People who photograph on journeys and at family gatherings want prints as large as a postcard, made by contact from the negative without an enlarger. They need a folding camera for roll film that goes into a coat pocket or a small bag, opens in seconds, and works both in the hand and on a tripod. They take upright and broad pictures, outdoors in full sun and indoors with long exposures. They change the film themselves, with no tools. Frame numbers are printed on the film's backing paper and must be readable from outside.

The photographer must be able to trip the shutter without touching the camera body. For upright pictures the opened camera must also stand on a table by itself.

| Subject | Target or limit |
|---|---|
| Yearly volume | 20,000 |
| Film | size 122 roll: spool 95 mm long, flanges 31.8 mm |
| Picture | 82.6 x 139.7 mm |
| Closed size over all fittings, detachable items off | 275 x 140 x 50 mm at most |
| Mass with two spools | 1.4 kg at most |
| Lens opening | f/9 or faster |
| Focus | infinity to 2 m from the lens |
| Snapshots | 1/25, 1/50 and 1/100 s, each within 30 % |
| Long exposures | open while pressed; and open at one press, shut at the next |
| Finger force on any control | 20 N at most |
| Tripod | 1/4-20 thread, for upright and for broad pictures |
| Standing on a table, upright | within 2 degrees of vertical |
| Light | no fogging of loaded film after an hour in full sun |
| Factory cost | 95 euros at most |

## Design

**What the film fixes**

The picture's diagonal is √(139.7² + 82.6²) = 162 mm, so a normal lens has a focal length near that. I take 168 mm. The film runs along the long side of the picture, so the spools lie at its two ends: 139.7 + 2 x 31.8 = 203 mm before walls, rollers and clearance. The shell comes to 243 x 118 x 39 mm. Its rounded ends follow the spools with 1.8 mm of air round the flanges.

**Getting 165 mm of lens distance out of a 39 mm body**

A rigid box would be over 165 mm deep, so the lens must travel. One way is a lens board on scissor struts, focused by a screw thread round the lens. At 2 m the lens needs 168² / (2000 - 168) = 15 mm of extension. The lens and shutter are already 22 mm deep, and the shut camera measures 41.5 mm over its fittings. Another 15 mm of thread behind the shutter makes 57 mm, over the limit of 50.

So the front opens as a bed, and the lens rides out along it on a carriage. Focusing then uses the bed's length, which is free. The carriage runs 142 mm from a parking track in the body to its latch on the bed. A leather bellows of 11 pleats folds to under 15 mm behind it.

**Locking the bed and letting go of the lens**

Two 1 mm steel braces slide on studs in the body. At 90 degrees a notch in each drops over its 3.5 mm stud, pushed by a leaf spring, and locks the bed both ways. Pressing the braces frees them.

A sprung clamp holds the carriage on the track. Pinching two grips releases it. At the end of the run the clamp's tooth drops into a notch in the focus slide.

**Focusing with a quick worm**

The slide travels 22 mm. A standard 1 mm pitch would take 22 turns; a worm of 6 mm lead takes 3.7. Against 5 N from bellows and friction it needs 5 x 6 / 2π = 4.8 N mm, under 1 N at the 11.5 mm knob before its own friction. Such a steep worm does not hold itself, so a felt squeezed under the knob brakes it. Infinity lies 2 mm into the travel, as a reserve for the lens's tolerance. The distance scale is glued on where each lens is found sharp. Ticks alone would leave the photographer to guess the settings, so this scale and those of the shutter have figures 1.2 mm high, cast or coined in beside the ticks and filled with paint: infinity and 15 to 2 m, stops 8 to 45, and T, B, 25, 50 and 100 for the speeds.

**Loading without letting light in**

A hinged back would put a seam close round the film. Instead the whole front, with bed, lens and film gate, lifts out of the shell, and the back stays one sheet, pierced only for the red number window. At one end the shell's lip sits in a 2.5 mm groove between frame and tongue, against felt. At the other a latch plate slides 18 mm and hooks under two headed keepers. More felt covers the latch's spring hole and the well's four corners.

Each spool turns on a fixed pin or the key at one end, and on a pivot in a long leaf spring at the other. The leaf's root is 36 mm from the spool's axis, outside the 15.9 mm flange radius, so the spool can push the leaf back without meeting its stiff end. The key's blade enters the spool's slot by 2 mm, and the key pulls out 2.3 mm to free it. A coil clutch lets it turn forward only.

**A shutter that only has to clear 21 mm**

A curtain at the film would have to cover 140 x 83 mm. Beside the stop, the opening is 168 / 8 = 21 mm. Two blades of 0.1 mm spring steel close it, both swung by one pin. A sprung ring drives the pin's lever through a pawl that gives way while the ring is cocked, so cocking does not expose the film.

The pawl strikes a second pin, pressed into the same lever. In 1.2 mm strip its seat would have almost no margin of strength, so the lever is 2.5 mm thick. The pressure at the seat's edge goes with (1 + 6e/t)/t, where t is the seat's depth and e the pawl's distance from its middle: 9.2 with 1.2 and 2.0 mm, but 2.5 with 2.5 and 2.2 mm, or 27 %. That leaves room for stronger springs: times shorter by a quarter take 1 / 0.75² = 1.8 times the force, which still makes only half the thin seat's pressure.

A gear train with an escapement would time the blades more closely, but it adds several arbors to a camera that must cost 95 euros. I use one die-cast wheel that the ring has to throw round while the blades are open. The dial sets how far: 78, 18 or 4 degrees for the three snapshots. Two teeth on the same wheel meet a finger of the sear for the two long exposures. A cable with a 3 mm stroke trips the sear from outside.

**Lens, stop and finder**

The lens is symmetrical: two identical brass cells, each with the same flint and the same crown. That is two kinds of glass instead of four, again for cost. Eight leaves form the stop. The reflecting finder turns a quarter for broad or upright pictures.

**What 20,000 a year asks of the pieces**

- **Shell, frame, well, bed.** Steel sheet, 0.8 mm, stamped and welded. The shell weighs about 360 g. In zinc with 1.5 mm walls it would weigh about 570 g and use up the mass margin. Cast aluminium would be lighter, but such a large casting needs trimming and machining that the cost aim does not allow.
- **Tracks, carriage, levers.** Stamped strip. The well, bed track, lens standard and blade lever are of half-hard cold-rolled strip, calculated as S355, the rest of soft DC01. The blade lever's small holes are drilled, as they are narrower than its strip is thick.
- **Shutter case and bearing plate.** Zinc die castings with 19 pegs and posts cast on, which saves pressing in as many pins. They need draft. The retard wheel is cast too, and takes a steel pin where the ring strikes it.
- **Pivots and studs.** Cold-headed steel, with shoulders that set the running clearance when the tail is riveted.
- **Sockets, cells, worm, key boss.** Turned brass.
- **Springs.** Hard stainless strip and spring wire.

Lenses, mirror, spools, screws, short pins, plain rivets, clips and the key's washer are bought.

**Order of assembly**

1. Weld the shell; solder in key boss, socket and window ring; fit the loop posts and spool springs; cover it; add keepers, handle and key.
2. Build the shutter from the case forwards. Clamp it to the lens standard, already on its carriage with clamp and finder, by screwing in the rear cell.
3. Fit the bed with springs, track, focus worm, leg and hinge leaf.
4. Join well, tongue and frame; add rollers, latch, catch, parking track and braces; run in the carriage, set in the bed, rivet, and glue in the bellows.
5. Focus on infinity and glue on the scale. Lay in the spools, latch the front into the shell, and screw in the release through the open bed's socket.

**Check against the brief**

- **Film and picture:** met; the gate is 82.6 x 139.7 mm.
- **Closed size:** met; 249 x 125 x 41.5 mm over handle, key and latch.
- **Mass:** to be tested; estimated at 1.1 to 1.2 kg.
- **Lens opening:** met; about f/8.
- **Focus:** met; 20 mm beyond infinity reaches 168²/20 + 168 = 1,580 mm.
- **Snapshots:** 1/25 and 1/50 s are to be tested. 1/100 s is missed at the worst: I expect 10 to 16 ms depending on friction, up to 60 % slow. That is the price of the simple wheel. Before release stronger springs on the master ring and the blade lever must cut these times by a quarter, to 7.5 to 12 ms against the 7 to 13 ms allowed, though cocking gets stiffer. The wheel must be made heavier and its two slower settings matched to the new springs, and all tested together. The model does not have these changes yet: it still has the weaker springs and the lighter wheel with its unmatched slower settings.
- **Long exposures:** both provided; to be tested.
- **Finger force:** to be tested; the grips are the stiffest, at an estimated 11 to 14 N.
- **Tripod:** met; one socket in the bed and one in the side. The release cable passes through the bed's socket and must come out before a tripod screw goes in. To trip the shutter from outside it must then be led past the bed's edge. It is about 200 mm long and the edge is some 55 mm from its nipple, so it reaches, though the model doesn't show that route.
- **Standing upright:** met; the leg on the bed ends 2.4 mm short over a 175 mm base, a lean of 0.8 degrees, or about 1.1 with the bed's play.
- **Light:** to be tested.
- **Volume:** the processes suit 20,000.
- **Cost:** not costed; pieces, bought parts and assembly must be added up against the 95 euros before release. Sheet shell, single retard wheel, cast-on pegs and twin lens cells serve it.

Weak spots I accept: opened on its long side, the camera tips onto its bed, so broad pictures need a hand or a tripod. The bed can rock about 0.3 degrees each way in its notches. The front has no guide once it is tipped out of its groove. The bellows is drawn as a single ply, which stands for leather, card ribs and black cloth.

One weak spot I don't accept: the finder's 0.5 mm housing may yield from about 6 N. It must be made of thicker or harder sheet, and until then the carriage must be moved only by its grips.

design.py (build123d, millimetres) builds the pieces and their assembly, and ends with product, the parts list, where each made piece names the folder of its shop programs. Its other words: bodies: what moves as one, the first standing still; joins: how the copies of a body hold; joints: a tree, each at 0 in the pose drawn; stops: copies that meet at the end of a range; loops: pins that close a linkage; couples: gears, screws, belts and cables; followers: pushed along until they touch; springs: their two ends; cables: drawn only; order: each copy with the way it comes from, and how far; show: about six seconds of the product at work; along: threaded on before the wire is fixed; slings: cloth or cord fast to two bodies; bends: pressed aside as the other moves; limbs: a latch, tab or flap that bends as part of its piece; yearly: how many are made in a year; spec: the ratings, loads, sizes and flows of such a product. Part 1 of 3:

FILE: design.py
from math import asin, atan2, cos, degrees, dist, pi, radians, sin, tan

from build123d import *


# Shell. y runs from the front face to the back, z from the middle of the height.
LENGTH, DEPTH, HEIGHT = 243, 39, 118
SKIN, SHEET, STRIP, FOIL = 1, 0.8, 1, 0.3  # the leather is smooth between its embossed borders
TOP, MID_Y, END_X = HEIGHT / 2, DEPTH / 2, (LENGTH - DEPTH) / 2
INSIDE_Z = TOP - SKIN - SHEET
EDGE_R, WRAP_Z = 3.4, 55
LIP_X = (-92.5, 88.2)  # the wrap's ends run under the frame
LINE_W, LINE_DEPTH, LINE_STEP = 1.4, 0.3, 2.6  # embossed borders
WRAP_LINE_X, WRAP_LINE_Z, SIDE_LINE_IN = 103, 40, 6.6
WINDOW_X, WINDOW_Z, WINDOW_D, WINDOW_T = 40, -25, 16, 0.5
LOOP_X, LOOP_Z, LOOP_L, LOOP_W, LOOP_WIRE = -124.5, 48, 20, 14.4, 1.6
LOOP_R, LOOP_GAP = 1.5 * LOOP_WIRE, 0.4
POST_D, POST_SHANK, POST_EYE = 5, 3, SKIN - LENGTH / 2 - LOOP_X
STRAP_L, STRAP_W, STRAP_T = 86, 11, 1.5
SPOOL_L, SPOOL_D, PIVOT_D, PIVOT_L, PIVOT_FLOAT = 95, 31.8, 4, 2, 0.2  # size 122 spool
SPOOL_Z, SPOOL_SHIFT = SPOOL_L / 2, PIVOT_L + 0.1
CRADLE_T, CRADLE_W, CRADLE_ROOT, CRADLE_KNEE, CRADLE_PAD, CRADLE_H = 0.5, 10, 36, (12.5, 2.9), 4.5, INSIDE_Z - SPOOL_Z  # from the spool's axis
CRADLE_BEND_X = 0.85 * CRADLE_ROOT  # a leaf swings about this point
CRADLE_SWING = degrees(asin(2 * SPOOL_SHIFT / CRADLE_BEND_X))
TRIPOD_D, TRIPOD_PITCH, TRIPOD_DRILL, SOCKET_D, SOCKET_L = 6.35, 1.27, 5.1, 9, 6.5  # tripod thread 1/4-20
SOCKET_RING, SOCKET_DRILLED = 11.5, 8.7

# Winding key, from the shell's side
BOSS_D, BOSS_H, BOSS_FLANGE, BOSS_NECK, STEM_D = 17, 5.4, 22, 14, 6
BOSS_Z = TOP - SKIN
HEAD_D, HEAD_T, ARM_W, ARM_H, PIP_D, PIP_H = 13.5, 1.2, 4.4, 2.4, 3.6, 0.5
BOW_R, BOW_WIRE, BOW_PIN, BOW_Z, BOW_TAIL, BOW_OFF = 10.5, 2.2, 1, BOSS_H + ARM_H / 2, 2.7, 1.5
KEY_PULL, SLEEVE_L, SLEEVE_BORE, CLUTCH_D, CLUTCH_Z = 2.3, 4.4, 9, 11.8, 3
CLUTCH_WIRE, CLUTCH_L, CLUTCH_LEG, CLUTCH_FOOT, CLUTCH_R, CLUTCH_HOLE = 0.5, 2.2, 5.35, 4, 1, 0.8
KEY_SPRING = (8.5, 0.6, SLEEVE_L + KEY_PULL)  # outside, wire, fitted length

# Front
FRAME_X, SKIRT, OPENING_X, OPENING_Z = (-95, 91), 4.5, (-86.5, 76.8), 53
SEAM_X = (FRAME_X[0] - 0.2, FRAME_X[1] + 0.2)
TONGUE_X, TONGUE_Y, SEAL_T, CORNER_SEAL, TIP_X, TIP_ANGLE = (-95.5, -91.5), 3.3, 2, 3, -94.3, 15
AXIS_X, GATE, FLOOR_Y = -4.7, (139.7, 82.6), 35.7
FILM_RAIL_L, FILM_RAIL_W, FILM_RAIL_H, FILM_RAIL_Z = 132, 1.5, 0.2, 44.2
FILM_Y = FLOOR_Y + SHEET + FILM_RAIL_H
WELL_X, WELL_LEAN = -78.5, 18
ROLLER_X, ROLLER_D, AXLE_D = (-83.8, 80.6), 6, 1.5
ROLLER_Y = FILM_Y - ROLLER_D / 2
LATCH_X, LATCH_W, LATCH_L, LATCH_T, LATCH_TRAVEL = 84.2, 10.4, 65.4, 0.6, 18
LATCH_RIVET_D, SLOT_END = 3, 9.3
LATCH_RIVET_Z = (SLOT_END + LATCH_TRAVEL, -SLOT_END)
DRAG_W, DETENT_R, DETENT_DEPTH = 5, 1.5, 0.18
TAB_STEP, TAB_END, TAB_W, TAB_RISE = (7.5, 8.3), 12.7, 17.5, 1.6
RIBS, RIB_PITCH, RIB_H, BEAD_OUT, BEAD_W, BEAD_H, COIN = 11, 1.15, 0.3, (8.2, 63), 1.2, 0.2, 0.15
KEEPER_X, KEEPER_Z, KEEPER_D, KEEPER_SHANK, KEEPER_HEAD, HOOK_L = 94.4, 24, 1.8, 1.5, 3.4, 1.5
CATCH_X, CATCH_W, CATCH_T, CATCH_ROOT_Y, CATCH_SWING = -85, 10, 0.3, 20, 6.8
CURL_R, CURL_Y, CURL_ANGLE = 4 * CATCH_T, 0.2, 120
CATCH_WINDOW = (2.6, 6.1, 3)  # in the bed's end: from y, to y, half width
RIVET_D, SHOULDER_D, STUD_SHANK, FLUSH_D, FLUSH_DEPTH = 2, 3, 2.5, 3.1, 0.5

# Bed
BED_X, BED_Z, BED_R, BED_RIM, BED_SKIN = -84.5, 50.5, 2.4, 3.7, 0.5
PIN_D, KNUCKLE_R, KNUCKLE_L, KNUCKLE_PITCH = 2, 1.05, 11, 22.3
HINGE_X, HINGE_Y, PIN_L = 74.5, SHEET + KNUCKLE_R, 96
WALL_X, PAN_END = HINGE_X + PIN_D / 2 + STRIP, HINGE_X - 3
COVER_X, COVER_Z, BED_LINE_IN = (-82.3, 68.5), 47.5, 6.6
BED_SOCKET = (15.7, -36.7)
LEG_X, LEG_L, LEG_W, LEG_T, LEG_PIN = -71, 44.5, 9.4, 0.6, 1.2
LEG_SWING, TANG_W, TANG_L, TANG_ANGLE, LEG_LEAF_L, LEG_LEAF_T = 105, 3.6, 2, 72, 24, 0.6
BRACKET_X, BRACKET_L, BRACKET_W, BRACKET_RIVET_Z, LEG_HINGE_Z = -74, 26.5, 7.5, 9.3, 7.2
BRACE_PIVOT, BRACE_STUD, BRACE_W, STUD_D, LEAF_T, NOTCH_ANGLE = (39.5, 7), (9.5, 9), 9, 3.5, 0.8, 2.5
HEEL_L, HEEL_ANGLE, LEAF_ROOT, KICK_X = 7.4, -83, (-24.5, -17.5), -67.5  # from the brace's pivot
BRACE_Z = BED_Z - SHEET - 0.05 - STRIP / 2
BRACE_OPEN = (HINGE_X + HINGE_Y - BRACE_PIVOT[1], HINGE_Y - HINGE_X + BRACE_PIVOT[0])
BRACE_ANGLE = degrees(atan2(BRACE_STUD[1] - BRACE_PIVOT[1], BRACE_STUD[0] - BRACE_PIVOT[0]))

# Tracks, focus and carriage
RAIL_H, RAIL_Z, WEB_Z, TRACK_X, PARKING_Y, LEAF_Y = 5.4, 24, 16, (-82, 72), 6.6, 13.5
RAIL_X = HINGE_X + HINGE_Y - SHEET - RAIL_H
STOP_X, FOCUS, SLIDE_X, SLIDE_W, FELT_T, FELT_GAP = -62, 22, (-58, -46), 9, 1, 0.75
SCREW_D, SCREW_Y, SCREW_Z, LEAD, WORM_ROOT, WORM_W, WORM_PIN, WORM_PIN_X = 6, 7.7, 35, 6, 4.1, 2.5, 2, -56
KNOB_X, KNOB_D, KNOB_L, JOURNAL_D, CLIP_D, CLIP_W, CLIP_T = SLIDE_X[1] + STRIP + FELT_GAP, 11.5, 6, 4, 3.2, 0.7, 0.6
EAR_Z = KNOB_X - SLIDE_X[0] + FOCUS  # along the focus screw, as are the next
CLIP_Z, RELIEF_Z, RELIEF_W = EAR_Z + STRIP, KNOB_X - WORM_PIN_X - LEAD / 2, 3
CARRIAGE_Y, DECK_T, BOARD_Y, BOARD_T, COLUMN_Z = 7.7, 1.2, 18.7, 1.5, 14
DECK_X = RAIL_X - 0.05 - DECK_T
DRAW = CARRIAGE_Y - HINGE_Y + HINGE_X - STOP_X
PAST_INFINITY = 2  # the worm's reserve for the lens's tolerance; the scale is glued on where the lens is found sharp
INDEX_X, SCALE_T, METRES = STOP_X + FLOOR_Y - CARRIAGE_Y - PAST_INFINITY, 0.5, (15, 8, 5, 3, 2)
FIGURE_W, FIGURE_H, FIGURE_STEP, STROKE_W = 0.7, 1, 1.15, 0.2  # the scales' figures, between the middles of their strokes
STROKES = {"0": "79317", "1": "82", "2": "796413", "3": "7931 46", "4": "746 93", "5": "974631", "6": "971364", "8": "79317 46",
           "T": "79 82", "B": "1785 4631"}  # each runs from key to key of a number pad with 7 at the top left
CLAMP_PIVOT, SHOE_ARM, GRIP_X, GRIP_Y, PINCH, TOOTH_Y, TOOTH_Z = (22.7, 19.5), 6, 61, 11.4, 11.3, 12, 27
SEAT_D, SEAT_H = 3, 1
CLAMP_SPRING = (7.5, 0.8, 2 * (COLUMN_Z + BOARD_T))
PLEATS, PLEAT_DEPTH, CUFF, MITRE, BELLOWS_REAR, BELLOWS_FRONT = 11, 11, 2, 6, (72.5, 46.5), (30, 24)
BELLOWS_T = 0.35
BRACE_GAP = 1.4  # the braces' ends sweep past the folded bellows as the bed swings
WIDEST_FOLD = BRACE_Z - STRIP / 2 - BRACE_GAP - BELLOWS_T / 2
BELLOWS_L = FLOOR_Y - BOARD_Y - BOARD_T - SHEET
PLY_PITCH = (BELLOWS_L - 3 * BELLOWS_T - CUFF) / (2 * PLEATS - 1)
FINDER_AT, FINDER, FINDER_DEPTH, FINDER_T, FINDER_TAB = (-42.5, 6), 14, 13.5, 0.5, 2.4
FINDER_F, FINDER_LENS, FINDER_AXES = 12, 6, (1.5, 7)  # its two axes cross on the mirror, at this y and z

# Shutter, about the lens axis, z forward from the lens board
CASE_R, CASE_H, CASE_WALL, SPIGOT_D, SPIGOT_L, APERTURE, DRAFT = 30, 10.4, 1.3, 28, 1.7, 21, 1
BACK_Z, CASE_FLOOR, PLATE_Z, PLATE_R, PLATE_T = 1.6, 2.6, 4.9, 27.3, 1
LEAF_N, BLADE_T, BLADE_GAP, THIN_PLATE = 8, 0.1, 0.02, 0.5
STOP_PLATE_Z = CASE_FLOOR + LEAF_N * (BLADE_T + BLADE_GAP) + BLADE_GAP
BLADE_PLATE_Z = STOP_PLATE_Z + THIN_PLATE
LEVER_Z, LEVER_T, ARM_Z, ARM_T, HOOK_D, PIVOT_POST, STEEL_PIN = PLATE_Z + PLATE_T + 0.05, 1.2, 6.15, 2.5, 1.5, 2.4, 1.5  # the blade lever is thick, to seat the pawl's dog
STEEL_PIN_L, PIN_SEAT, BUSH_D, HUB_R, EYE_R, DOG_R = 4, STEEL_PIN - 0.02, 4, 3.6, 2, 4
FOOT_R, FOOT_D, FOOT_ANGLES, DOWEL_D = 24.6, 4.4, (45, 135, 225, 315), 2
PEG, PEG_D, THROW = (5, 19), 1.6, 1.95
BLADE_SWING = 2 * degrees(atan2(THROW, PEG[0]))
LEAF_R, LEAF_SWING, LEAF_DRIVE, LEAF_OUT, LEAF_ARC = 19.8, 25.7, -12, 17.5, (-120, -25)
STOP_MARKS = (0, 4.2, 9.3, 13.3, 17.2, 20)  # the stop ring's angles for f/7.7, 11, 16, 22, 32 and 45
STOPS = (8, 11, 16, 22, 32, 45)  # their figures
STOP_SWING, STOP_ANGLE, STOP_SCALE_R = STOP_MARKS[-1], -80, 33.5
RING_Z, RING_T, RING_R, RING_IN, RING_EYE, RING_SWING, OVERCOCK, COCK_ANGLE = 9.2, 0.8, 28.5, 26, 3.8, 41, 1.5, -25
LOBE, LOBE_R, NOTCH, NOTCH_R = (-63.5, -49.5), 24.2, (81, 118.5), 26.3  # the ring's cam for the blades, and its notch for the retard
NOSE_L, NOSE_W, NOSE_ANGLE, TAIL_L, TAIL_ANGLE, PAWL_SWING = 5.2, 2, -85.3, 3.2, 40, 63
SEAR_HUB, SEAR_SWING, TRIGGER_L, NIPPLE_AT = (22, -1), 8, 16, (30.5, 20.5)
COLLAR_D, COLLAR_H, STUD_TAIL, STUD_EYE_R, FINGER_W, FINGER_GAP = 3.5, 1.6, 2.5, 2.3, 1.6, 0.5  # the sear's stud and its finger
# The returning sear frees the wheel's bulb tooth, then enters the path of the ring's time tooth, and then frees the wheel's time tooth.
COCK_BITE, TIME_BITE, TIME_TOOTH_R, BULB_TOOTH_R = 1.4, 0.5, 16.2, 14.3
WHEEL, WHEEL_R, WHEEL_ROOT, WHEEL_T, CRANK, LUG_R, POCKET_R, POCKET = (0, 30.2), 14, 11.8, 3, 3, 4.5, 16.5, (24, 33)
WHEEL_POST, WHEEL_RIM_T = 3, 1
BUMP_D, BUMP_H, BUMP_R, BUMP_ANGLE = 3, 1.5, 10, 102  # the lug under the wheel; its angle is added to the crank's
SPEED_MARKS = (-48, -18, 2, 62, 76)  # the crank's angles of rest for time, bulb, 1/25, 1/50 and 1/100 s
SPEEDS = ("T", "B", "25", "50", "100")  # their figures
TOOTH_LEAD, TIME_SWING = 13.5, 24  # on time the ring's second tooth meets the sear's stud at this swing, between the wheel's two teeth
SPEED, CRANK_END, DIAL_R, DIAL_T, DIAL_GAP = SPEED_MARKS[2], 80, 6, 1, 0.75
CLICK_R, CLICK_ROOT, CLICK_W, CLICK_D, CLICK_H, CLICK_DEPTH, CLICK_ANGLE = 11, 3.2, 2.8, 0.8, 0.35, 0.3, -30  # the dial spring lies square to the dial's pin
DIMPLE_D, DIMPLE_H, DIMPLE_R, DIMPLE_ANGLES = 4, 0.35, 25.6, (15, 135, 225)

# Lens: a symmetrical anastigmat, each cell with a flint and a crown
FOCAL, CELL_D, CELL_PITCH, CELL_L, CELL_RIM, RIM_H, BARREL_D, CELL_H, TUBE_FLOOR, TAP_RUNOUT = 168, 25, 0.5, 3.6, 33.6, 1.6, 27.4, 4.3, 6.3, 0.8
FLINT, CROWN = (22.5, 1.3, -54, -65), (25, 3.7, 92.5, 43)  # diameter, thickness, inner and outer radius
FLINT_Z, CROWN_Z, CELL_BORE, SPANNER_R, SPANNER_D = -1.95, 0.55, 21.5, 15.2, 1.5

# Cable release
RELEASE_AT, RELEASE_TURN, RELEASE_TILT, BUTTON_TRAVEL = (-25.5, -86, 5.5), -7, 8, 3
GRIP_STEPS = ((11, 1.8), (8, 5.2), (6.8, 8.6), (5.4, 11.5))  # diameter, end
FERRULE_D, FERRULE_Z, SHEATH_D = 3.6, (8.5, 26.5), 2.3
CORE_D, ROD_D, GRIP_FLOOR, NIPPLE_D, NIPPLE_PITCH, NIPPLE_L = 1, 2, 1.5, 3, 0.5, 5.5


def polar(r, angle, about=(0, 0)):
    return about[0] + r * cos(radians(angle)), about[1] + r * sin(radians(angle))


def toward(point, way):
    return Plane(point, z_dir=way).location


def on_left_wall(y, off=0):
    """A point at depth y, off from the middle of the well's leaning wall toward the inside."""
    return WELL_X - (FLOOR_Y + SHEET / 2 - y) * tan(radians(WELL_LEAN)) + off / cos(radians(WELL_LEAN)), y


FRONT, BACK, UP, DOWN, LEFT, RIGHT = (0, -1, 0), (0, 1, 0), (0, 0, 1), (0, 0, -1), (-1, 0, 0), (1, 0, 0)
HOME, FACE, OVER = Pos(Z=TOP), Rot(90, 0, 0), Rot(0, 180, 0)
KEEPERS = [toward((KEEPER_X, SKIN, s * KEEPER_Z), FRONT) for s in (1, -1)]
POSTS = [Pos(SKIN - LENGTH / 2, MID_Y, s * LOOP_Z) * Rot(0, -90, 0) for s in (1, -1)]
WINDOW = toward((WINDOW_X, DEPTH - SKIN, WINDOW_Z), BACK)
COVER_HOLES = ((KEEPERS, KEEPER_D + 0.2), (POSTS, POST_D + 0.2), ([WINDOW], WINDOW_D + 0.2))
LATCH_RIVETS = [toward((LATCH_X, 0, z), FRONT) for z in LATCH_RIVET_Z]
CATCH_RIVETS = [toward((*on_left_wall(y, SHEET / 2 + CATCH_T), 0), (*polar(1, -WELL_LEAN), 0)) for y in (24, 28.4)]
TRACK_RIVETS = [toward((WALL_X - STRIP, y, z), LEFT) for y, z in ((19, 9), (19, -9), (29, 0))]
HINGE_RIVETS = [toward((WALL_X - STRIP, 9.5, z), LEFT) for z in (43, 33, -33, -43)]
BRACE_STUDS = [toward((*BRACE_STUD, s * OPENING_Z), (0, 0, -s)) for s in (1, -1)]
BRACE_RIVETS = [toward((*BRACE_PIVOT, s * (BED_Z - SHEET)), (0, 0, -s)) for s in (1, -1)]
FLUSH_RIVETS = [toward((x, SHEET, z), BACK) for x in (62, -29) for z in (9, -9)]
CLAMP_RIVET = toward((DECK_X, *CLAMP_PIVOT), LEFT)
BRACKET_RIVETS = [toward((BRACKET_X, -BED_SKIN - LEG_T, s * BRACKET_RIVET_Z), FRONT) for s in (1, -1)]
NIPPLE_SEAT = toward((*NIPPLE_AT, LEVER_Z + LEVER_T / 2), RIGHT)
SEAR_STUD, PIN_TOP = polar(RING_IN - 0.8, 32), RING_Z + RING_T + 0.15
KNUCKLES = [(i - 1.5) * KNUCKLE_PITCH for i in range(4)]
FEET_AT, DOWEL = [polar(FOOT_R, angle) for angle in FOOT_ANGLES], (-FOOT_R, 0)
PEGS, LEAF_ANGLES = [(side * PEG[0], -PEG[1]) for side in (-1, 1)], [360 * i / LEAF_N for i in range(LEAF_N)]
LEAF_PEGS, LEAF_PINS = [polar(LEAF_R, angle) for angle in LEAF_ANGLES], [angle + LEAF_DRIVE for angle in LEAF_ANGLES]
LEAF_SLOT = (Vector(polar(LEAF_R, LEAF_DRIVE)), Vector(LEAF_R, 0) + Vector(polar(LEAF_R, LEAF_DRIVE - STOP_SWING, (-LEAF_R, 0))).rotate(Axis.Z, LEAF_SWING))
BLADE_HUB, BLADE_PIN, CRANK_PIN = PEGS[1], (0, -PEG[1] - THROW), polar(CRANK, SPEED - 90, WHEEL)
BLADE_HOOKS, PAWL_HOOKS = (polar(4.5, -30, BLADE_HUB), (21.2, -13.9)), (polar(TAIL_L, TAIL_ANGLE, BLADE_HUB), (20.3, -10.2))
DOG = polar(DOG_R, NOSE_ANGLE - degrees(asin((NOSE_W + STEEL_PIN) / 2 / DOG_R)), BLADE_HUB)
SEAR_HOOKS, RING_HOOKS, WHEEL_HOOKS = ((17.3, -1), (16, 14.5)), (polar(23.5, 252), polar(24, 160)), (polar(5.5, SPEED + 60, WHEEL), (17, 27.5))
LEVER_SPRING, SEAR_SPRING, RING_SPRING, WHEEL_SPRING = [(*sizes, round(dist(*hooks) - (HOOK_D + eye) / 2, 1)) for sizes, hooks, eye in (
    ((2, 0.25), BLADE_HOOKS, RING_EYE), ((2.6, 0.3), SEAR_HOOKS, HOOK_D), ((3, 0.35), RING_HOOKS, RING_EYE), ((2, 0.15), WHEEL_HOOKS, HOOK_D))]
ROD_END = GRIP_FLOOR + 0.8
RELEASE_SPRING = (3.6, 0.35, FERRULE_Z[0] - ROD_END)


def bent(t, r, *corners):
    """The section of a strip t thick through these corners of its middle line, bent with inside radius r."""
    points = [Vector(c) for c in corners]
    ways = [(b - a).normalized() for a, b in zip(points, points[1:])]
    lefts = [Vector(-w.Y, w.X) * t / 2 for w in ways]
    with BuildSketch() as section:
        with BuildLine():
            for side in (1, -1):
                pen = points[0] + lefts[0] * side
                for i, corner in enumerate(points[1:-1]):
                    back = (r + t / 2) * tan(radians(ways[i].get_angle(ways[i + 1]) / 2))
                    start = corner - ways[i] * back + lefts[i] * side
                    if (start - pen).length > 1e-6:
                        Line(pen, start)
                    pen = corner + ways[i + 1] * back + lefts[i + 1] * side
                    TangentArc(start, pen, tangent=ways[i])
                if (points[-1] + lefts[-1] * side - pen).length > 1e-6:
                    Line(pen, points[-1] + lefts[-1] * side)
            Line(points[0] - lefts[0], points[0] + lefts[0])
            Line(points[-1] - lefts[-1], points[-1] + lefts[-1])
        make_face()
    return section.sketch


def knuckle(t, r, axis, heading, length, way, shut=True):
    """A strip that runs along heading and curls 270 degrees about axis, to the left if way is 1. Until it is shut, it stands at 90."""
    axis, on = Vector(axis), Vector(heading) * (r + t / 2)
    left = Vector(-on.Y, on.X) * way
    curl = (axis + on + left, axis - on + left, axis - on) if shut else (axis + on + left * pi,)
    return bent(t, r, axis - left - Vector(heading) * length, axis + on - left, *curl)


def area(x0, y0, x1, y1, r=0, mode=Mode.ADD):
    """A rectangle between two corners, in the open sketch."""
    with BuildSketch() as sketch:
        with Locations(((x0 + x1) / 2, (y0 + y1) / 2)):
            Rectangle(abs(x1 - x0), abs(y1 - y0))
        if r:
            fillet(sketch.vertices(), r)
    return add(sketch.sketch, mode=mode)


def link(a, b, width, mode=Mode.ADD):
    """A round-ended bar between two centres, in the open sketch."""
    return SlotArc(Edge.make_line(a, b), width, mode=mode)

def sector(inner, outer, start, end, mode=Mode.ADD):
    """A piece of a ring about the origin, in the open sketch."""
    with BuildSketch() as sketch:
        Circle(outer)
        Circle(inner, mode=Mode.SUBTRACT)
        Polygon((0, 0), polar(2 * outer, start), polar(2 * outer, end), align=None, mode=Mode.INTERSECT)
    return add(sketch.sketch, mode=mode)


def figures(signs):
    """A scale's figures, centred on the origin and running along x, in the open sketch."""
    start, edge = -(FIGURE_W + (len(signs) - 1) * FIGURE_STEP) / 2, STROKE_W / 2
    with BuildSketch() as sketch:
        for i, sign in enumerate(signs):
            for keys in STROKES[sign].split():
                points = [(start + i * FIGURE_STEP + (int(key) - 1) % 3 * FIGURE_W / 2, ((int(key) - 1) // 3 - 1) * FIGURE_H / 2) for key in keys]
                for ends in zip(points, points[1:]):
                    (x0, y0), (x1, y1) = sorted(ends)
                    area(x0 - edge, y0 - edge, x1 + edge, y1 + edge)
    return add(sketch.sketch)


def pin_slot(about, r, start, end, play=0.1, cut=Mode.SUBTRACT, d=PEG_D):
    """The arc in which a peg swings from start to end, in the open sketch; both ends stop it."""
    short = degrees(play / r)
    SlotArc(Edge.make_circle(r, Plane((*about, 0)), start + short, end - short), d + 2 * play, mode=cut)


def turned(*corners):
    """A solid of revolution from (diameter, z) corners; a third number rounds a corner."""
    with BuildPart() as part:
        with BuildSketch(Plane.XZ) as section:
            with BuildLine():
                Polyline(*[(c[0] / 2, c[1]) for c in corners], close=True)
            make_face()
            for d, z, r in (c for c in corners if len(c) == 3):
                fillet(section.vertices().sort_by_distance((d / 2, z))[0], r)
        revolve()
    return part.part


def tube(outside, bore, length):
    return turned((bore, 0), (outside, 0), (outside, length), (bore, length))


def rod(d, length):
    return tube(d, 0, length)


def coil(outside, wire, length):
    return tube(outside, outside - 2 * wire, length)

def groove(outline, length, width, z):
    """The cutter for an embossed line along an outline (Rectangle or SlotOverall) in a face at z."""
    with BuildPart() as part:
        for grow, mode in ((LINE_W, Mode.ADD), (-LINE_W, Mode.SUBTRACT)):
            with BuildSketch(Plane.XY.offset(z)):
                outline(length + grow, width + grow)
            with BuildSketch(Plane.XY.offset(z - LINE_DEPTH)):
                outline(length, width)
            loft(mode=mode)
    return part.part


# ---- Shell

def wrap_section(inset, t, ends):
    front, x, back = inset + t / 2, LENGTH / 2 - inset - t / 2, DEPTH - inset - t / 2
    return bent(t, MID_Y - inset - t, (ends[0], front), (-x, front), (-x, back), (x, back), (x, front), (ends[1], front))


def make_wrap():
    with BuildPart() as part:
        extrude(wrap_section(SKIN, SHEET, LIP_X), WRAP_Z, both=True)
        for places, d in ((KEEPERS, KEEPER_SHANK + 0.1), (POSTS, POST_SHANK + 0.1), ([WINDOW], WINDOW_D - 3 + 0.1)):
            with Locations(*places):
                Cylinder(d / 2, 4, mode=Mode.SUBTRACT)
    return part.part


def wrap_lines(inset):
    """The cutter for the double border that runs round both ends and the back."""
    with BuildPart() as part:
        for step in (0, LINE_STEP):
            x, z = WRAP_LINE_X + step, WRAP_LINE_Z - step
            vee = [(inset - LINE_DEPTH, -LINE_W), (inset + LINE_DEPTH, 0), (inset - LINE_DEPTH, LINE_W)]
            turn = degrees(asin((x - END_X) / MID_Y))
            with BuildPart(mode=Mode.PRIVATE) as half:
                for side in (z, -z):
                    with BuildSketch(Plane.YZ):
                        Polygon(*[(DEPTH - d, side + w) for d, w in vee], align=None)
                    extrude(amount=END_X)
                    revolve(half.faces().filter_by_position(Axis.X, END_X - 0.01, END_X + 0.01).filter_by(Plane.YZ).sort_by_distance((END_X, DEPTH, side))[0], Axis((END_X, MID_Y, 0), DOWN), 180 - turn)
                with BuildSketch(Plane.XY.offset(-z)):
                    with Locations(Pos(END_X, MID_Y) * Rot(0, 0, turn - 90)):
                        Polygon(*[(MID_Y - d, w) for d, w in vee[::-1]], align=None)
                extrude(amount=2 * z, dir=UP)
            add([half.part, half.part.mirror(Plane.YZ)])
    return part.part


def make_wrap_cover():
    with BuildPart() as part:
        extrude(wrap_section(0, SKIN, SEAM_X), WRAP_Z, both=True)
        add(wrap_lines(0), mode=Mode.SUBTRACT)
        for places, d in COVER_HOLES:
            with Locations(*places):
                Cylinder(d / 2, 4, mode=Mode.SUBTRACT)
    return part.part


def side_block(inset, foot=WRAP_Z):
    """The solid shape of a side, inset under the covering."""
    with BuildPart() as part:
        with BuildSketch(Plane.XY.offset(foot)):
            SlotOverall(LENGTH - 2 * inset, DEPTH - 2 * inset)
        extrude(amount=TOP - inset - foot)
        fillet(part.edges().group_by(Axis.Z)[-1], EDGE_R - inset)
    return part.part


def make_side(hole):
    with BuildPart() as part:
        add(side_block(SKIN))
        add(side_block(SKIN + SHEET), mode=Mode.SUBTRACT)
        with Locations((-END_X, 0, TOP)):
            Hole((hole + 0.1) / 2)
    return part.part


def make_key_side():
    return make_side(BOSS_NECK)


def make_socket_side():
    return make_side(SOCKET_D)


def side_notch(hand):
    """The room of the frame in a side's covering; hand is -1 for the side that lies turned over."""
    with BuildPart() as part:
        with BuildSketch(Plane.XY.offset(WRAP_Z - 5)):
            area(hand * SEAM_X[0], -DEPTH, hand * SEAM_X[1], SKIRT + 0.2 - MID_Y)
        extrude(amount=15)
    return part.part


def side_lines(z):
    return [groove(SlotOverall, LENGTH - 2 * i, DEPTH - 2 * i, z) for i in (SIDE_LINE_IN, SIDE_LINE_IN + LINE_STEP)]


def make_side_cover(hole, hand):
    with BuildPart() as part:
        add(side_block(0))
        # the edge is turned up against both ends of the frame
        with BuildSketch(*[Plane.YZ.offset(hand * x) for x in SEAM_X]):
            area(-MID_Y, WRAP_Z, 0, TOP, 1.5)
        extrude(amount=SKIN, both=True)
        add([side_block(SKIN), side_notch(hand)], mode=Mode.SUBTRACT)
        add(side_lines(TOP), mode=Mode.SUBTRACT)
        with Locations((-END_X, 0, TOP)):
            Hole((hole + 0.2) / 2)
    return part.part


def make_key_side_cover():
    return make_side_cover(BOSS_FLANGE, 1)


def make_socket_side_cover():
    return make_side_cover(SOCKET_RING, -1)


def make_side_socket():  # blind tripod socket, whose pin carries the full spool
    end, floor = BOSS_Z - SPOOL_Z, SOCKET_DRILLED - 0.9
    return turned((TRIPOD_D, -0.9), (SOCKET_RING, -0.9), (SOCKET_RING, 0), (SOCKET_D, 0), (SOCKET_D, end), (PIVOT_D, end),
                  (PIVOT_D, end + PIVOT_L, 0.5), (0, end + PIVOT_L), (0, floor + TRIPOD_DRILL * 0.3), (TRIPOD_DRILL, floor),
                  (TRIPOD_DRILL, SOCKET_L - 0.9), (TRIPOD_D, SOCKET_L - 0.9))


def make_spool_spring():  # a long leaf: it runs low under the well, and its ramp leads the spool's flange onto the pad, which presses on it as a drag
    low, high = CRADLE_T / 2, CRADLE_H - CRADLE_T / 2
    with BuildPart() as part:
        with BuildSketch(Plane.XZ):
            add(bent(CRADLE_T, 5 * CRADLE_T, (CRADLE_ROOT + 12, low), (CRADLE_ROOT, low), CRADLE_KNEE, (CRADLE_PAD, high), (-CRADLE_PAD, high)))
        extrude(amount=CRADLE_W / 2, both=True)
        with Locations((0, 0, high)):
            Cylinder(STUD_SHANK / 2 + 0.05, 2, mode=Mode.SUBTRACT)
    return part.part


def riveted(grip, shank, *head):
    """A stud on a sheet's face at z = 0, its tail set over behind the sheet."""
    return turned((0, -grip - 0.5), (1.6 * shank, -grip - 0.5, 0.3), (1.6 * shank, -grip), (shank, -grip), (shank, 0), *head, (0, head[-1][1]))


def make_spool_pivot():  # a floating rivet: its tail is set to a stop, so that it has play in the leaf and stays square to the spool when the leaf tilts
    return riveted(CRADLE_T + PIVOT_FLOAT, STUD_SHANK, (PIVOT_D, 0), (PIVOT_D, PIVOT_L, 1.3))


def make_latch_rivet():  # the latch slides on its shoulder
    neck = LATCH_T + 0.1
    return riveted(SHEET + FOIL, RIVET_D, (LATCH_RIVET_D, 0), (LATCH_RIVET_D, neck), (5.2, neck), (5.2, neck + 1.2, 1))


def make_keeper():  # the latch hooks under its head
    neck = SKIN + LATCH_T + 0.1
    return riveted(SHEET, KEEPER_SHANK, (KEEPER_D, 0), (KEEPER_D, neck), (KEEPER_HEAD, neck), (KEEPER_HEAD, neck + 0.6, 0.4))


def make_window_ring():
    return turned((11, -SHEET), (WINDOW_D - 3, -SHEET), (WINDOW_D - 3, 0), (WINDOW_D, 0), (WINDOW_D, 1.3, 0.4), (13.1, 1.3), (13.1, 0.7), (11, 0.7))


def make_window():
    return rod(WINDOW_D - 3, WINDOW_T)


def make_loop_post(drilled=True):
    with BuildPart() as part:
        add(riveted(SHEET + 0.15, POST_SHANK, (POST_D, 0), (POST_D, POST_EYE + 2, 1)))
        if drilled:
            with Locations(toward((0, 0, POST_EYE), BACK)):
                Cylinder(LOOP_WIRE / 2 + 0.1, POST_D + 1, mode=Mode.SUBTRACT)
    return part.part


def wire(path, d):
    with BuildPart() as part:
        with BuildSketch(Plane(path @ 0, z_dir=path % 0)):
            Circle(d / 2)
        sweep(path=path)
    return part.part


def make_loop():
    w = LOOP_W / 2
    with BuildLine() as path:
        FilletPolyline((LOOP_GAP / 2, 0), (w, 0), (w, -LOOP_L), (-w, -LOOP_L), (-w, 0), (-LOOP_GAP / 2, 0), radius=LOOP_R)
    return wire(path.wire(), LOOP_WIRE)


def make_handle():  # its ends are folded through the loops and stitched together
    x, eye, rise, low = (STRAP_L - STRAP_T) / 2, LOOP_Z - LOOP_L, 3 * STRAP_T, -2 * STRAP_T + 0.05
    with BuildPart() as part:
        extrude(bent(STRAP_T, STRAP_T, (0, low), (eye - 5, low), (eye + 1.5, 0), (x, 0), (x, -rise), (0.05, -rise)), STRAP_W / 2, both=True)
        mirror(about=Plane.YZ)
    return part.part


# ---- Winding key

def make_key_boss():
    with BuildPart() as part:
        add(turned((SLEEVE_BORE, -SLEEVE_L), (BOSS_NECK, -SLEEVE_L), (BOSS_NECK, 0), (BOSS_FLANGE, 0), (BOSS_FLANGE, SKIN + 0.3, 0.4), (BOSS_D, SKIN + 0.3),
                   (BOSS_D, BOSS_H, 0.8), (CLUTCH_D, BOSS_H), (CLUTCH_D, CLUTCH_Z), (STEM_D + 0.1, CLUTCH_Z), (STEM_D + 0.1, 0), (SLEEVE_BORE, 0)))
        with Locations((0, CLUTCH_LEG, CLUTCH_Z)):  # for the clutch spring's leg
            Hole(CLUTCH_HOLE / 2, CLUTCH_FOOT + 0.3)
    return part.part


def make_key(cast=False):  # a thin plate with a pip, on two arms that carry the bow
    shoulder, top, reach = SPOOL_Z - BOSS_Z, BOSS_H + ARM_H, BOW_R - BOW_WIRE / 2
    clip, crown = -KEY_SPRING[2] - 1.6, reach * tan(radians(DRAFT))
    with BuildPart() as part:
        with BuildSketch(Plane.XY.offset(BOSS_H)) as outline:
            Circle(HEAD_D / 2)
            Rectangle(ARM_W, 2 * reach)
            fillet([v for v in outline.vertices() if abs(abs(v.X) - ARM_W / 2) < 0.01 and abs(v.Y) < HEAD_D / 2], 3)
        extrude(amount=ARM_H)
        fillet(part.edges().group_by(Axis.Z)[-1].filter_by(Axis.X, reverse=True), 0.7)
        with BuildSketch(Plane.XZ):  # the plate thins toward the rim from both faces, as draft
            Polygon((0, top), (-reach, top - crown), (-reach, top - HEAD_T), (0, top - HEAD_T - crown), (reach, top - HEAD_T), (reach, top - crown), align=None)
            area(0.1 - ARM_W / 2, BOSS_H, ARM_W / 2 - 0.1, top - 0.1, 0.9)
        extrude(amount=reach, both=True, mode=Mode.INTERSECT)
        add(turned((0, shoulder), (STEM_D, shoulder), (STEM_D, clip - 0.75), (5, clip - 0.75), (5, clip), (STEM_D, clip), (STEM_D, top - 0.3),
                   (PIP_D + 0.6, top - 0.3), (PIP_D - 0.8, top + PIP_H - 0.1, 1.2), (0, top + PIP_H)))
        if not cast:
            with Locations(toward((0, 0, BOW_Z), BACK)):
                Cylinder(BOW_PIN / 2 + 0.05, 2 * BOW_R, mode=Mode.SUBTRACT)
        with BuildSketch(Plane.XY.offset(shoulder)):  # blade for the spool's slot
            Circle(STEM_D / 2)
            Rectangle(2, STEM_D, mode=Mode.INTERSECT)
        extrude(amount=-PIVOT_L)
    return part.part


def make_bow():
    with BuildLine() as path:
        Line((BOW_TAIL, BOW_R), (-BOW_OFF, BOW_R))
        CenterArc((-BOW_OFF, 0), BOW_R, 90, 180)
        Line((-BOW_OFF, -BOW_R), (BOW_TAIL, -BOW_R))
    with BuildPart() as part:
        add(wire(path.wire(), BOW_WIRE))
        Cylinder(BOW_PIN / 2 + 0.05, 3 * BOW_R, rotation=(90, 0, 0), mode=Mode.SUBTRACT)
    return part.part


def make_clutch_spring():  # slips when the key winds on, and grips it the other way
    r, z = (STEM_D + CLUTCH_WIRE) / 2, CLUTCH_WIRE / 2
    x = -(CLUTCH_LEG ** 2 - r ** 2) ** 0.5
    with BuildLine() as path:
        FilletPolyline((0, r, z), (x, r, z), (x, r, -CLUTCH_FOOT), radius=CLUTCH_R)
    with BuildPart() as part:
        add(tube(STEM_D + 2 * CLUTCH_WIRE, STEM_D - 0.02, CLUTCH_L))
        add(wire(path.wire(), CLUTCH_WIRE - 0.02))
    return part.part


def make_spool():  # size 122 film spool
    core, z = 11, SPOOL_Z
    with BuildPart() as part:
        add(turned((0, -z), (SPOOL_D, -z), (SPOOL_D, 0.6 - z), (core, 0.6 - z), (core, z - 0.6), (SPOOL_D, z - 0.6), (SPOOL_D, z), (0, z)))
        with Locations((0, 0, z), (0, 0, -z)):
            Cylinder(PIVOT_D / 2 + 0.1, 12, mode=Mode.SUBTRACT)
            Box(2.2, STEM_D + 0.3, 12, mode=Mode.SUBTRACT)
    return part.part


# ---- Front

def make_frame():
    y, z = SHEET / 2, TOP - SHEET / 2
    with BuildPart() as part:
        with BuildSketch(Plane.YZ.offset(FRAME_X[0])):
            add(bent(SHEET, EDGE_R - SHEET, (SKIRT, -z), (y, -z), (y, z), (SKIRT, z)))
        extrude(amount=FRAME_X[1] - FRAME_X[0])
        with BuildSketch(Plane.XZ):
            area(OPENING_X[0], -OPENING_Z, OPENING_X[1], OPENING_Z, 1.5)
            area(OPENING_X[0] - 3, -CATCH_W / 2 - 0.5, 0, CATCH_W / 2 + 0.5, 0.8)
        extrude(amount=-SHEET, mode=Mode.SUBTRACT)
        with Locations(*LATCH_RIVETS):
            Hole(RIVET_D / 2 + 0.05)
        with Locations((LATCH_X, 0, 0)):  # for the latch spring's nose
            Box(DRAG_W + 0.4, 4, 6, mode=Mode.SUBTRACT)
    return part.part


def make_tongue():  # with the frame it forms a groove for the wrap's lip
    y = TONGUE_Y + SHEET / 2
    with BuildPart() as part:
        extrude(bent(SHEET, 0.6, on_left_wall(y + 6, -SHEET), on_left_wall(y, -SHEET), (TONGUE_X[0], y)), OPENING_Z - 3, both=True)
        with BuildSketch(Plane.XZ.offset(-TONGUE_Y)):
            area(TONGUE_X[0], 0.5 - WRAP_Z, TONGUE_X[1], WRAP_Z - 0.5)
        extrude(amount=-SHEET)
    return part.part


def felt(width, length, t):
    with BuildPart() as part:
        Box(width, length, t, align=(Align.MIN, Align.CENTER, Align.MIN))
    return part.part


def make_tongue_seal():  # squeezed by a quarter behind the lip, it draws the frame down on it
    return felt(TONGUE_X[1] - TONGUE_X[0], 2 * WRAP_Z - 1, SEAL_T)


def make_latch_seal():  # covers the latch spring's hole, and presses on the edges of the shell
    return felt(LIP_X[1] + 0.3 - WALL_X - 1.5, 2 * WRAP_Z + 0.6, SEAL_T)


def make_corner_seal():  # shuts the slit and the bend relief in a corner of the well
    return felt(CORNER_SEAL, FLOOR_Y, CORNER_SEAL)


def make_well(rails=True):
    r, y, x, z = 0.7, FLOOR_Y + SHEET / 2, WALL_X + SHEET / 2, OPENING_Z + SHEET / 2
    mouth = on_left_wall(SHEET + SHEET / 2 * sin(radians(WELL_LEAN)))
    ends = bent(SHEET, r, mouth, (WELL_X, y), (x, y), (x, SHEET))
    with BuildPart() as part:
        with BuildSketch(Plane.YZ):
            add(bent(SHEET, r, (SHEET, -z), (y, -z), (y, z), (SHEET, z)))
        extrude(amount=LENGTH / 2, both=True)
        with BuildSketch():
            Polygon((mouth[0] - 1.5, 0), (x + 1, 0), (x + 1, 26), (ROLLER_X[1] + 2.5, 31), (ROLLER_X[1] + 2.5, FLOOR_Y - r),
                    (ROLLER_X[0] - 2.5, FLOOR_Y - r), align=None)
            area(WELL_X + 1.5, 30, WALL_X - r - 0.8, DEPTH)
        extrude(amount=TOP, both=True, mode=Mode.INTERSECT)
        extrude(ends, OPENING_Z - r - 0.8, both=True)
        with BuildSketch():
            add(ends)
            area(-LENGTH, 0, LENGTH, FLOOR_Y - r, mode=Mode.INTERSECT)
        extrude(amount=OPENING_Z - 0.1, both=True)
        with Locations((AXIS_X, FLOOR_Y, 0)):
            Box(GATE[0], 4, GATE[1], mode=Mode.SUBTRACT)
        for face, mode in ((FLOOR_Y + SHEET, Mode.ADD), (FLOOR_Y, Mode.SUBTRACT)) * rails:  # embossed rails bear the film's margins clear of the gate
            with BuildSketch(Plane.XZ.offset(-face)):
                with Locations((AXIS_X, FILM_RAIL_Z), (AXIS_X, -FILM_RAIL_Z)):
                    RectangleRounded(FILM_RAIL_L + 2 * FILM_RAIL_H, FILM_RAIL_W + 2 * FILM_RAIL_H, 0.5 + FILM_RAIL_H)
            extrude(amount=-FILM_RAIL_H, taper=45, mode=mode)
        with Locations(*[(at, ROLLER_Y) for at in ROLLER_X]):
            Cylinder(AXLE_D / 2 + 0.05, HEIGHT, mode=Mode.SUBTRACT)
        with Locations(*BRACE_STUDS):
            Cylinder(STUD_SHANK / 2 + 0.05, 4, mode=Mode.SUBTRACT)
        with Locations(*CATCH_RIVETS, *TRACK_RIVETS, *HINGE_RIVETS):
            Cylinder(RIVET_D / 2 + 0.05, 8, mode=Mode.SUBTRACT)
    return part.part


def make_roller():
    return tube(ROLLER_D, AXLE_D + 0.1, 2 * OPENING_Z - 0.6)


def make_roller_axle():
    return rod(AXLE_D, 2 * (OPENING_Z + SHEET))


def latch_relief():
    """What is coined up from the latch's face: a bead round each slot, and the ribs of the grip."""
    w, l = BEAD_OUT
    with BuildPart() as part:
        for inset, lean, mode in ((0, 1, Mode.ADD), (BEAD_W, -1, Mode.SUBTRACT)):
            for z in (0, BEAD_H):
                with BuildSketch(Plane.XY.offset(LATCH_T + z)):
                    RectangleRounded(w - 2 * (step := inset + lean * z), l - 2 * step, BEAD_W + 0.4 - step)
            loft(mode=mode)
        Box(LATCH_W, RIBS * RIB_PITCH, 4, mode=Mode.SUBTRACT)
        with BuildSketch(Plane.YZ):
            with Locations((0, LATCH_T)), GridLocations(RIB_PITCH, 1, RIBS, 1):
                Trapezoid(RIB_PITCH - 0.15, RIB_H, 45, align=(Align.CENTER, Align.MIN))
        extrude(amount=LATCH_W / 2, both=True)
    return part.part


def latch_detent():  # the groove in its back that the spring's nose drops into
    with BuildPart() as part:
        with Locations((0, 0, DETENT_DEPTH - DETENT_R)):
            Cylinder(DETENT_R, DRAG_W + 1, rotation=(0, 90, 0))
    return part.part


def make_latch(coined=True):
    z, edge, hem, hook = LATCH_T / 2, LATCH_W / 2, TAB_END - LATCH_T / 2, TAB_END - HOOK_L
    with BuildPart() as part:
        with BuildSketch(Plane.XZ):  # the tabs run flat, then rise over the keepers
            add(bent(LATCH_T, TAB_RISE / 2 - z, (-edge, z), (TAB_STEP[0], z), (TAB_STEP[1], z + TAB_RISE), (hem, z + TAB_RISE), (hem, z), (hook, z)))
        extrude(amount=LATCH_L / 2, both=True)
        with BuildSketch():
            area(-edge, -LATCH_L / 2, TAB_END + 2, LATCH_L / 2, 1.6)
            area(edge, TAB_W - LATCH_L / 2, TAB_END + 3, LATCH_L / 2 - TAB_W, 0.4, Mode.SUBTRACT)
            for at in LATCH_RIVET_Z:
                link((0, at - 0.1), (0, at + 0.1 - LATCH_TRAVEL), LATCH_RIVET_D + 0.2, Mode.SUBTRACT)
        extrude(amount=5, mode=Mode.INTERSECT)
        if coined:
            add(latch_relief())
            add(latch_detent(), mode=Mode.SUBTRACT)
    return part.part

def make_latch_spring():  # its nose reaches through the frame, and clicks into the shut latch
    z, (top, bottom) = -SHEET - FOIL / 2, LATCH_RIVET_Z
    with BuildPart() as part:
        with BuildSketch(Plane.YZ):
            add(bent(FOIL, DETENT_R - FOIL, (bottom - 4, z), (-2.5, z), (0, DETENT_DEPTH), (2.5, z), (top + 4, z)))
        extrude(amount=DRAG_W / 2, both=True)
        with Locations((0, top), (0, bottom)):
            Hole(RIVET_D / 2 + 0.05)
    return part.part


def make_catch():
    off, root_y, barb = (SHEET + CATCH_T) / 2, CATCH_ROOT_Y, 4
    knee = on_left_wall(root_y, off)
    peak = (CATCH_X, CURL_Y - (curl := (CURL_R + CATCH_T / 2) * tan(radians(CURL_ANGLE / 2))))
    with BuildPart() as part:  # its end is curled over as a thumb piece
        extrude(bent(CATCH_T, CURL_R, on_left_wall(31.5, off), knee, (CATCH_X, 8), peak, polar(curl + 0.1, -90 - CURL_ANGLE, peak)), CATCH_W / 2, both=True)
        with BuildSketch(Plane.YZ):  # barb that drops into the bed's end
            area(1.3, -3, barb + 2.7, 3)
        extrude(amount=-LENGTH, mode=Mode.SUBTRACT)
        extrude(bent(CATCH_T, 1.6, (CATCH_X, 1.3), (CATCH_X, 1.9), polar(barb, 70, (CATCH_X, 1.9))), 2.2, both=True)
        with Locations(*CATCH_RIVETS):
            Cylinder(RIVET_D / 2 + 0.05, 2, mode=Mode.SUBTRACT)
    return part.part

def make_hinge_leaf():
    with BuildPart() as part:
        with BuildSketch():
            area(WALL_X - STRIP, HINGE_Y + 2.3, WALL_X, LEAF_Y)
        extrude(amount=BED_Z - 4, both=True)
        with Locations(*[(0, 0, z - KNUCKLE_L / 2) for z in KNUCKLES]):
            add(extrude(knuckle(STRIP, PIN_D / 2, (HINGE_X, HINGE_Y), FRONT, 8, -1), KNUCKLE_L, UP, mode=Mode.PRIVATE))
        with Locations(*HINGE_RIVETS):
            Cylinder(RIVET_D / 2 + 0.05, 8, mode=Mode.SUBTRACT)
    return part.part


def make_hinge_pin():
    return rod(PIN_D, PIN_L)


def track(nose, x0, x1, height):
    """A web on y = 0 from x0 to x1 between two raised rails, which run on toward the hinge as far as nose."""
    web, rail, lead_in = STRIP / 2, height - STRIP / 2, 0.8 if x0 > nose else -0.8
    with BuildPart() as part:
        with BuildSketch(Plane.YZ.offset(x0)):
            add(bent(STRIP, 0.8, (rail, -RAIL_Z), (rail, -WEB_Z - 2.3), (web, -WEB_Z), (web, WEB_Z), (rail, WEB_Z + 2.3), (rail, RAIL_Z)))
        extrude(amount=x1 - x0)
        with BuildSketch(Plane.XZ.offset(-height)):
            Polygon((x0, WEB_Z + 3.5), (x0, RAIL_Z), (nose + 2 * lead_in, RAIL_Z), (nose, RAIL_Z - 0.6), (nose, WEB_Z + 3.5), align=None)
            mirror(about=Plane.XZ)
        extrude(amount=STRIP, dir=FRONT)
    return part.part


def make_parking_track():
    with BuildPart() as part:
        add(track(PARKING_Y, LEAF_Y + 0.5, FLOOR_Y - 1, WALL_X - RAIL_X))
        with Locations(*[toward((r.position.Y, 0, r.position.Z), FRONT) for r in TRACK_RIVETS]):
            Cylinder(RIVET_D / 2 + 0.05, 4, mode=Mode.SUBTRACT)
    return part.part


def make_brace_stud():
    neck = OPENING_Z - BRACE_Z + STRIP / 2 + 0.1
    return riveted(SHEET, STUD_SHANK, (STUD_D, 0), (STUD_D, neck), (6, neck), (6, neck + 0.8, 0.4))


# ---- Bed

def bed_block(inset, depth):
    """The solid shape of the bed's pan, inset under its outer face, and open toward the hinge."""
    with BuildPart() as part:
        with BuildSketch(Plane.XZ.offset(-inset)):
            area(BED_X + inset, inset - BED_Z, HINGE_X + 20, BED_Z - inset, BED_R + 1.2 - inset)
        extrude(amount=inset - depth)
        fillet(part.edges().group_by(Axis.Y)[0], BED_R - inset)
    return part.part


def bed_knuckles(shut):
    with BuildPart() as part:
        extrude(knuckle(SHEET, KNUCKLE_R, (HINGE_X, HINGE_Y), RIGHT, HINGE_X - PAN_END, 1, shut), BED_Z - BED_R, both=True)
        with Locations(*[(HINGE_X, HINGE_Y, z) for z in KNUCKLES]):
            Box(4.6, 12, KNUCKLE_L + 0.4, mode=Mode.SUBTRACT)
    return part.part


def leg_window(mode=Mode.ADD):
    area(LEG_X - 1.7, -LEG_HINGE_Z - 0.2, LEG_X + 1.7, LEG_HINGE_Z + 0.2, 0.4, mode)
    area(LEG_X, -TANG_W / 2 - 0.5, LEG_X + TANG_L + 0.6, TANG_W / 2 + 0.5, 0.4, mode)


def make_bed(shut=True):
    rest = BRACE_STUD[1] - STUD_D / 2
    with BuildPart() as part:
        add(bed_block(0, 12))
        add(bed_block(SHEET, 12), mode=Mode.SUBTRACT)
        with BuildSketch():  # the sides rest on the brace studs and carry the braces
            Polygon((BED_X, 0), (PAN_END, 0), (PAN_END, BED_RIM), (PAN_END - 10, rest), (BED_X + 20, rest), (BED_X + 10, BED_RIM), (BED_X + 1, BED_RIM),
                    (BED_X + 1, 8), (BED_X, 8), align=None)
            with Locations(BRACE_PIVOT):
                Circle(4)
        extrude(amount=TOP, both=True, mode=Mode.INTERSECT)
        with BuildSketch(Plane.YZ):
            area(BED_RIM, CATCH_W / 2 + 1, 12, BED_Z - SHEET - 0.2)
            mirror(about=Plane.XZ)
            area(CATCH_WINDOW[0], -CATCH_WINDOW[2], *CATCH_WINDOW[1:])
        extrude(amount=-LENGTH, mode=Mode.SUBTRACT)
        add(bed_knuckles(shut))
        with BuildSketch(Plane.XZ):
            leg_window()
            with Locations(BED_SOCKET):
                Circle(SOCKET_D / 2 + 0.05)
        extrude(amount=-SHEET, mode=Mode.SUBTRACT)
        with Locations(*BRACKET_RIVETS):
            Hole(RIVET_D / 2 + 0.05, 3)
        with Locations(*BRACE_RIVETS, *FLUSH_RIVETS):
            add(flush_hole(), mode=Mode.SUBTRACT)
    return part.part


def flush_hole(t=SHEET):
    return turned((0, -t), (FLUSH_D, -t), (RIVET_D + 0.1, FLUSH_DEPTH - t), (RIVET_D + 0.1, 0), (0, 0))


def flush_rivet(t, *head):
    """A stud on a sheet's face at z = 0, its tail set flush in a countersink."""
    return turned((0, -t), (FLUSH_D, -t), (RIVET_D, FLUSH_DEPTH + 0.05 - t), (RIVET_D, 0), *head, (0, head[-1][1]))


def make_shoulder_rivet(t=SHEET):
    neck = STRIP + 0.1
    return flush_rivet(t, (SHOULDER_D, 0), (SHOULDER_D, neck), (5, neck), (5, neck + 0.7, 0.3))


def make_flush_rivet():
    return flush_rivet(SHEET + STRIP, (4, 0), (4, 0.7, 0.3))


def make_bracket_rivet():
    return riveted(LEG_T + BED_SKIN + SHEET, RIVET_D, (3.6, 0), (3.6, 0.6, 0.4))


def bed_cover_holes():
    with BuildSketch() as sketch:
        leg_window()
        with Locations(BED_SOCKET):
            Circle(SOCKET_RING / 2 + 0.1)
        with Locations((BRACKET_X, BRACKET_RIVET_Z), (BRACKET_X, -BRACKET_RIVET_Z)):
            Circle(RIVET_D / 2 + 0.05)
    return sketch.sketch


def bed_lines(z):
    length, width = COVER_X[1] - COVER_X[0], 2 * COVER_Z
    borders = [groove(Rectangle, length - 2 * i, width - 2 * i, z).moved(Pos(X=sum(COVER_X) / 2)) for i in (BED_LINE_IN, BED_LINE_IN + LINE_STEP)]
    return [*borders, groove(SlotOverall, 14, LEG_W - 1, z).moved(Pos(X=LEG_X + LEG_L - 2))]  # and the nail's room at the leg's tip


def make_bed_cover():
    with BuildPart() as part:
        with BuildSketch():
            area(COVER_X[0], -COVER_Z, COVER_X[1], COVER_Z)
            add(bed_cover_holes(), mode=Mode.SUBTRACT)
        extrude(amount=BED_SKIN)
        add(bed_lines(BED_SKIN), mode=Mode.SUBTRACT)
    return part.part


def make_bed_socket():  # flush with the leather, so that a tripod's plate bears on the bed
    return turned((TRIPOD_D, -BED_SKIN), (SOCKET_RING, -BED_SKIN, 0.3), (SOCKET_RING, 0), (SOCKET_D, 0), (SOCKET_D, SOCKET_L - BED_SKIN), (TRIPOD_D, SOCKET_L - BED_SKIN))


def leg_pattern():
    with BuildSketch() as sketch:
        area(2.2, 0.8 - LEG_W / 2, LEG_L - 0.8, LEG_W / 2 - 0.8, 2.2)
    return sketch.sketch


def make_leg(shut=True):  # z = 0 on its pin
    mid = (LEG_PIN + LEG_T) / 2
    knee = (-mid * tan(radians(TANG_ANGLE / 2)), mid)
    with BuildPart() as part:
        with BuildSketch(Plane.XZ):
            add(knuckle(LEG_T, LEG_PIN / 2, (0, 0), LEFT, LEG_L, 1, shut))
        extrude(amount=LEG_W / 2, both=True)
        fillet(part.edges().filter_by(Axis.Z).group_by(Axis.X)[-1], 3)
        with Locations((-4.7, 0), (0, 0, -4.5)):
            Box(10, TANG_W + 1.4, 10, mode=Mode.SUBTRACT)
        with BuildSketch(Plane.XZ):  # the spring bears on this tang, and snaps the leg shut or against its stop
            add(bent(LEG_T, LEG_PIN / 2, (1, mid), knee, polar(TANG_L - knee[0], 180 + TANG_ANGLE, knee)))
        extrude(amount=TANG_W / 2, both=True)
        extrude(leg_pattern().moved(Pos(Z=LEG_PIN / 2 + LEG_T)), -COIN, mode=Mode.SUBTRACT)
    return part.part
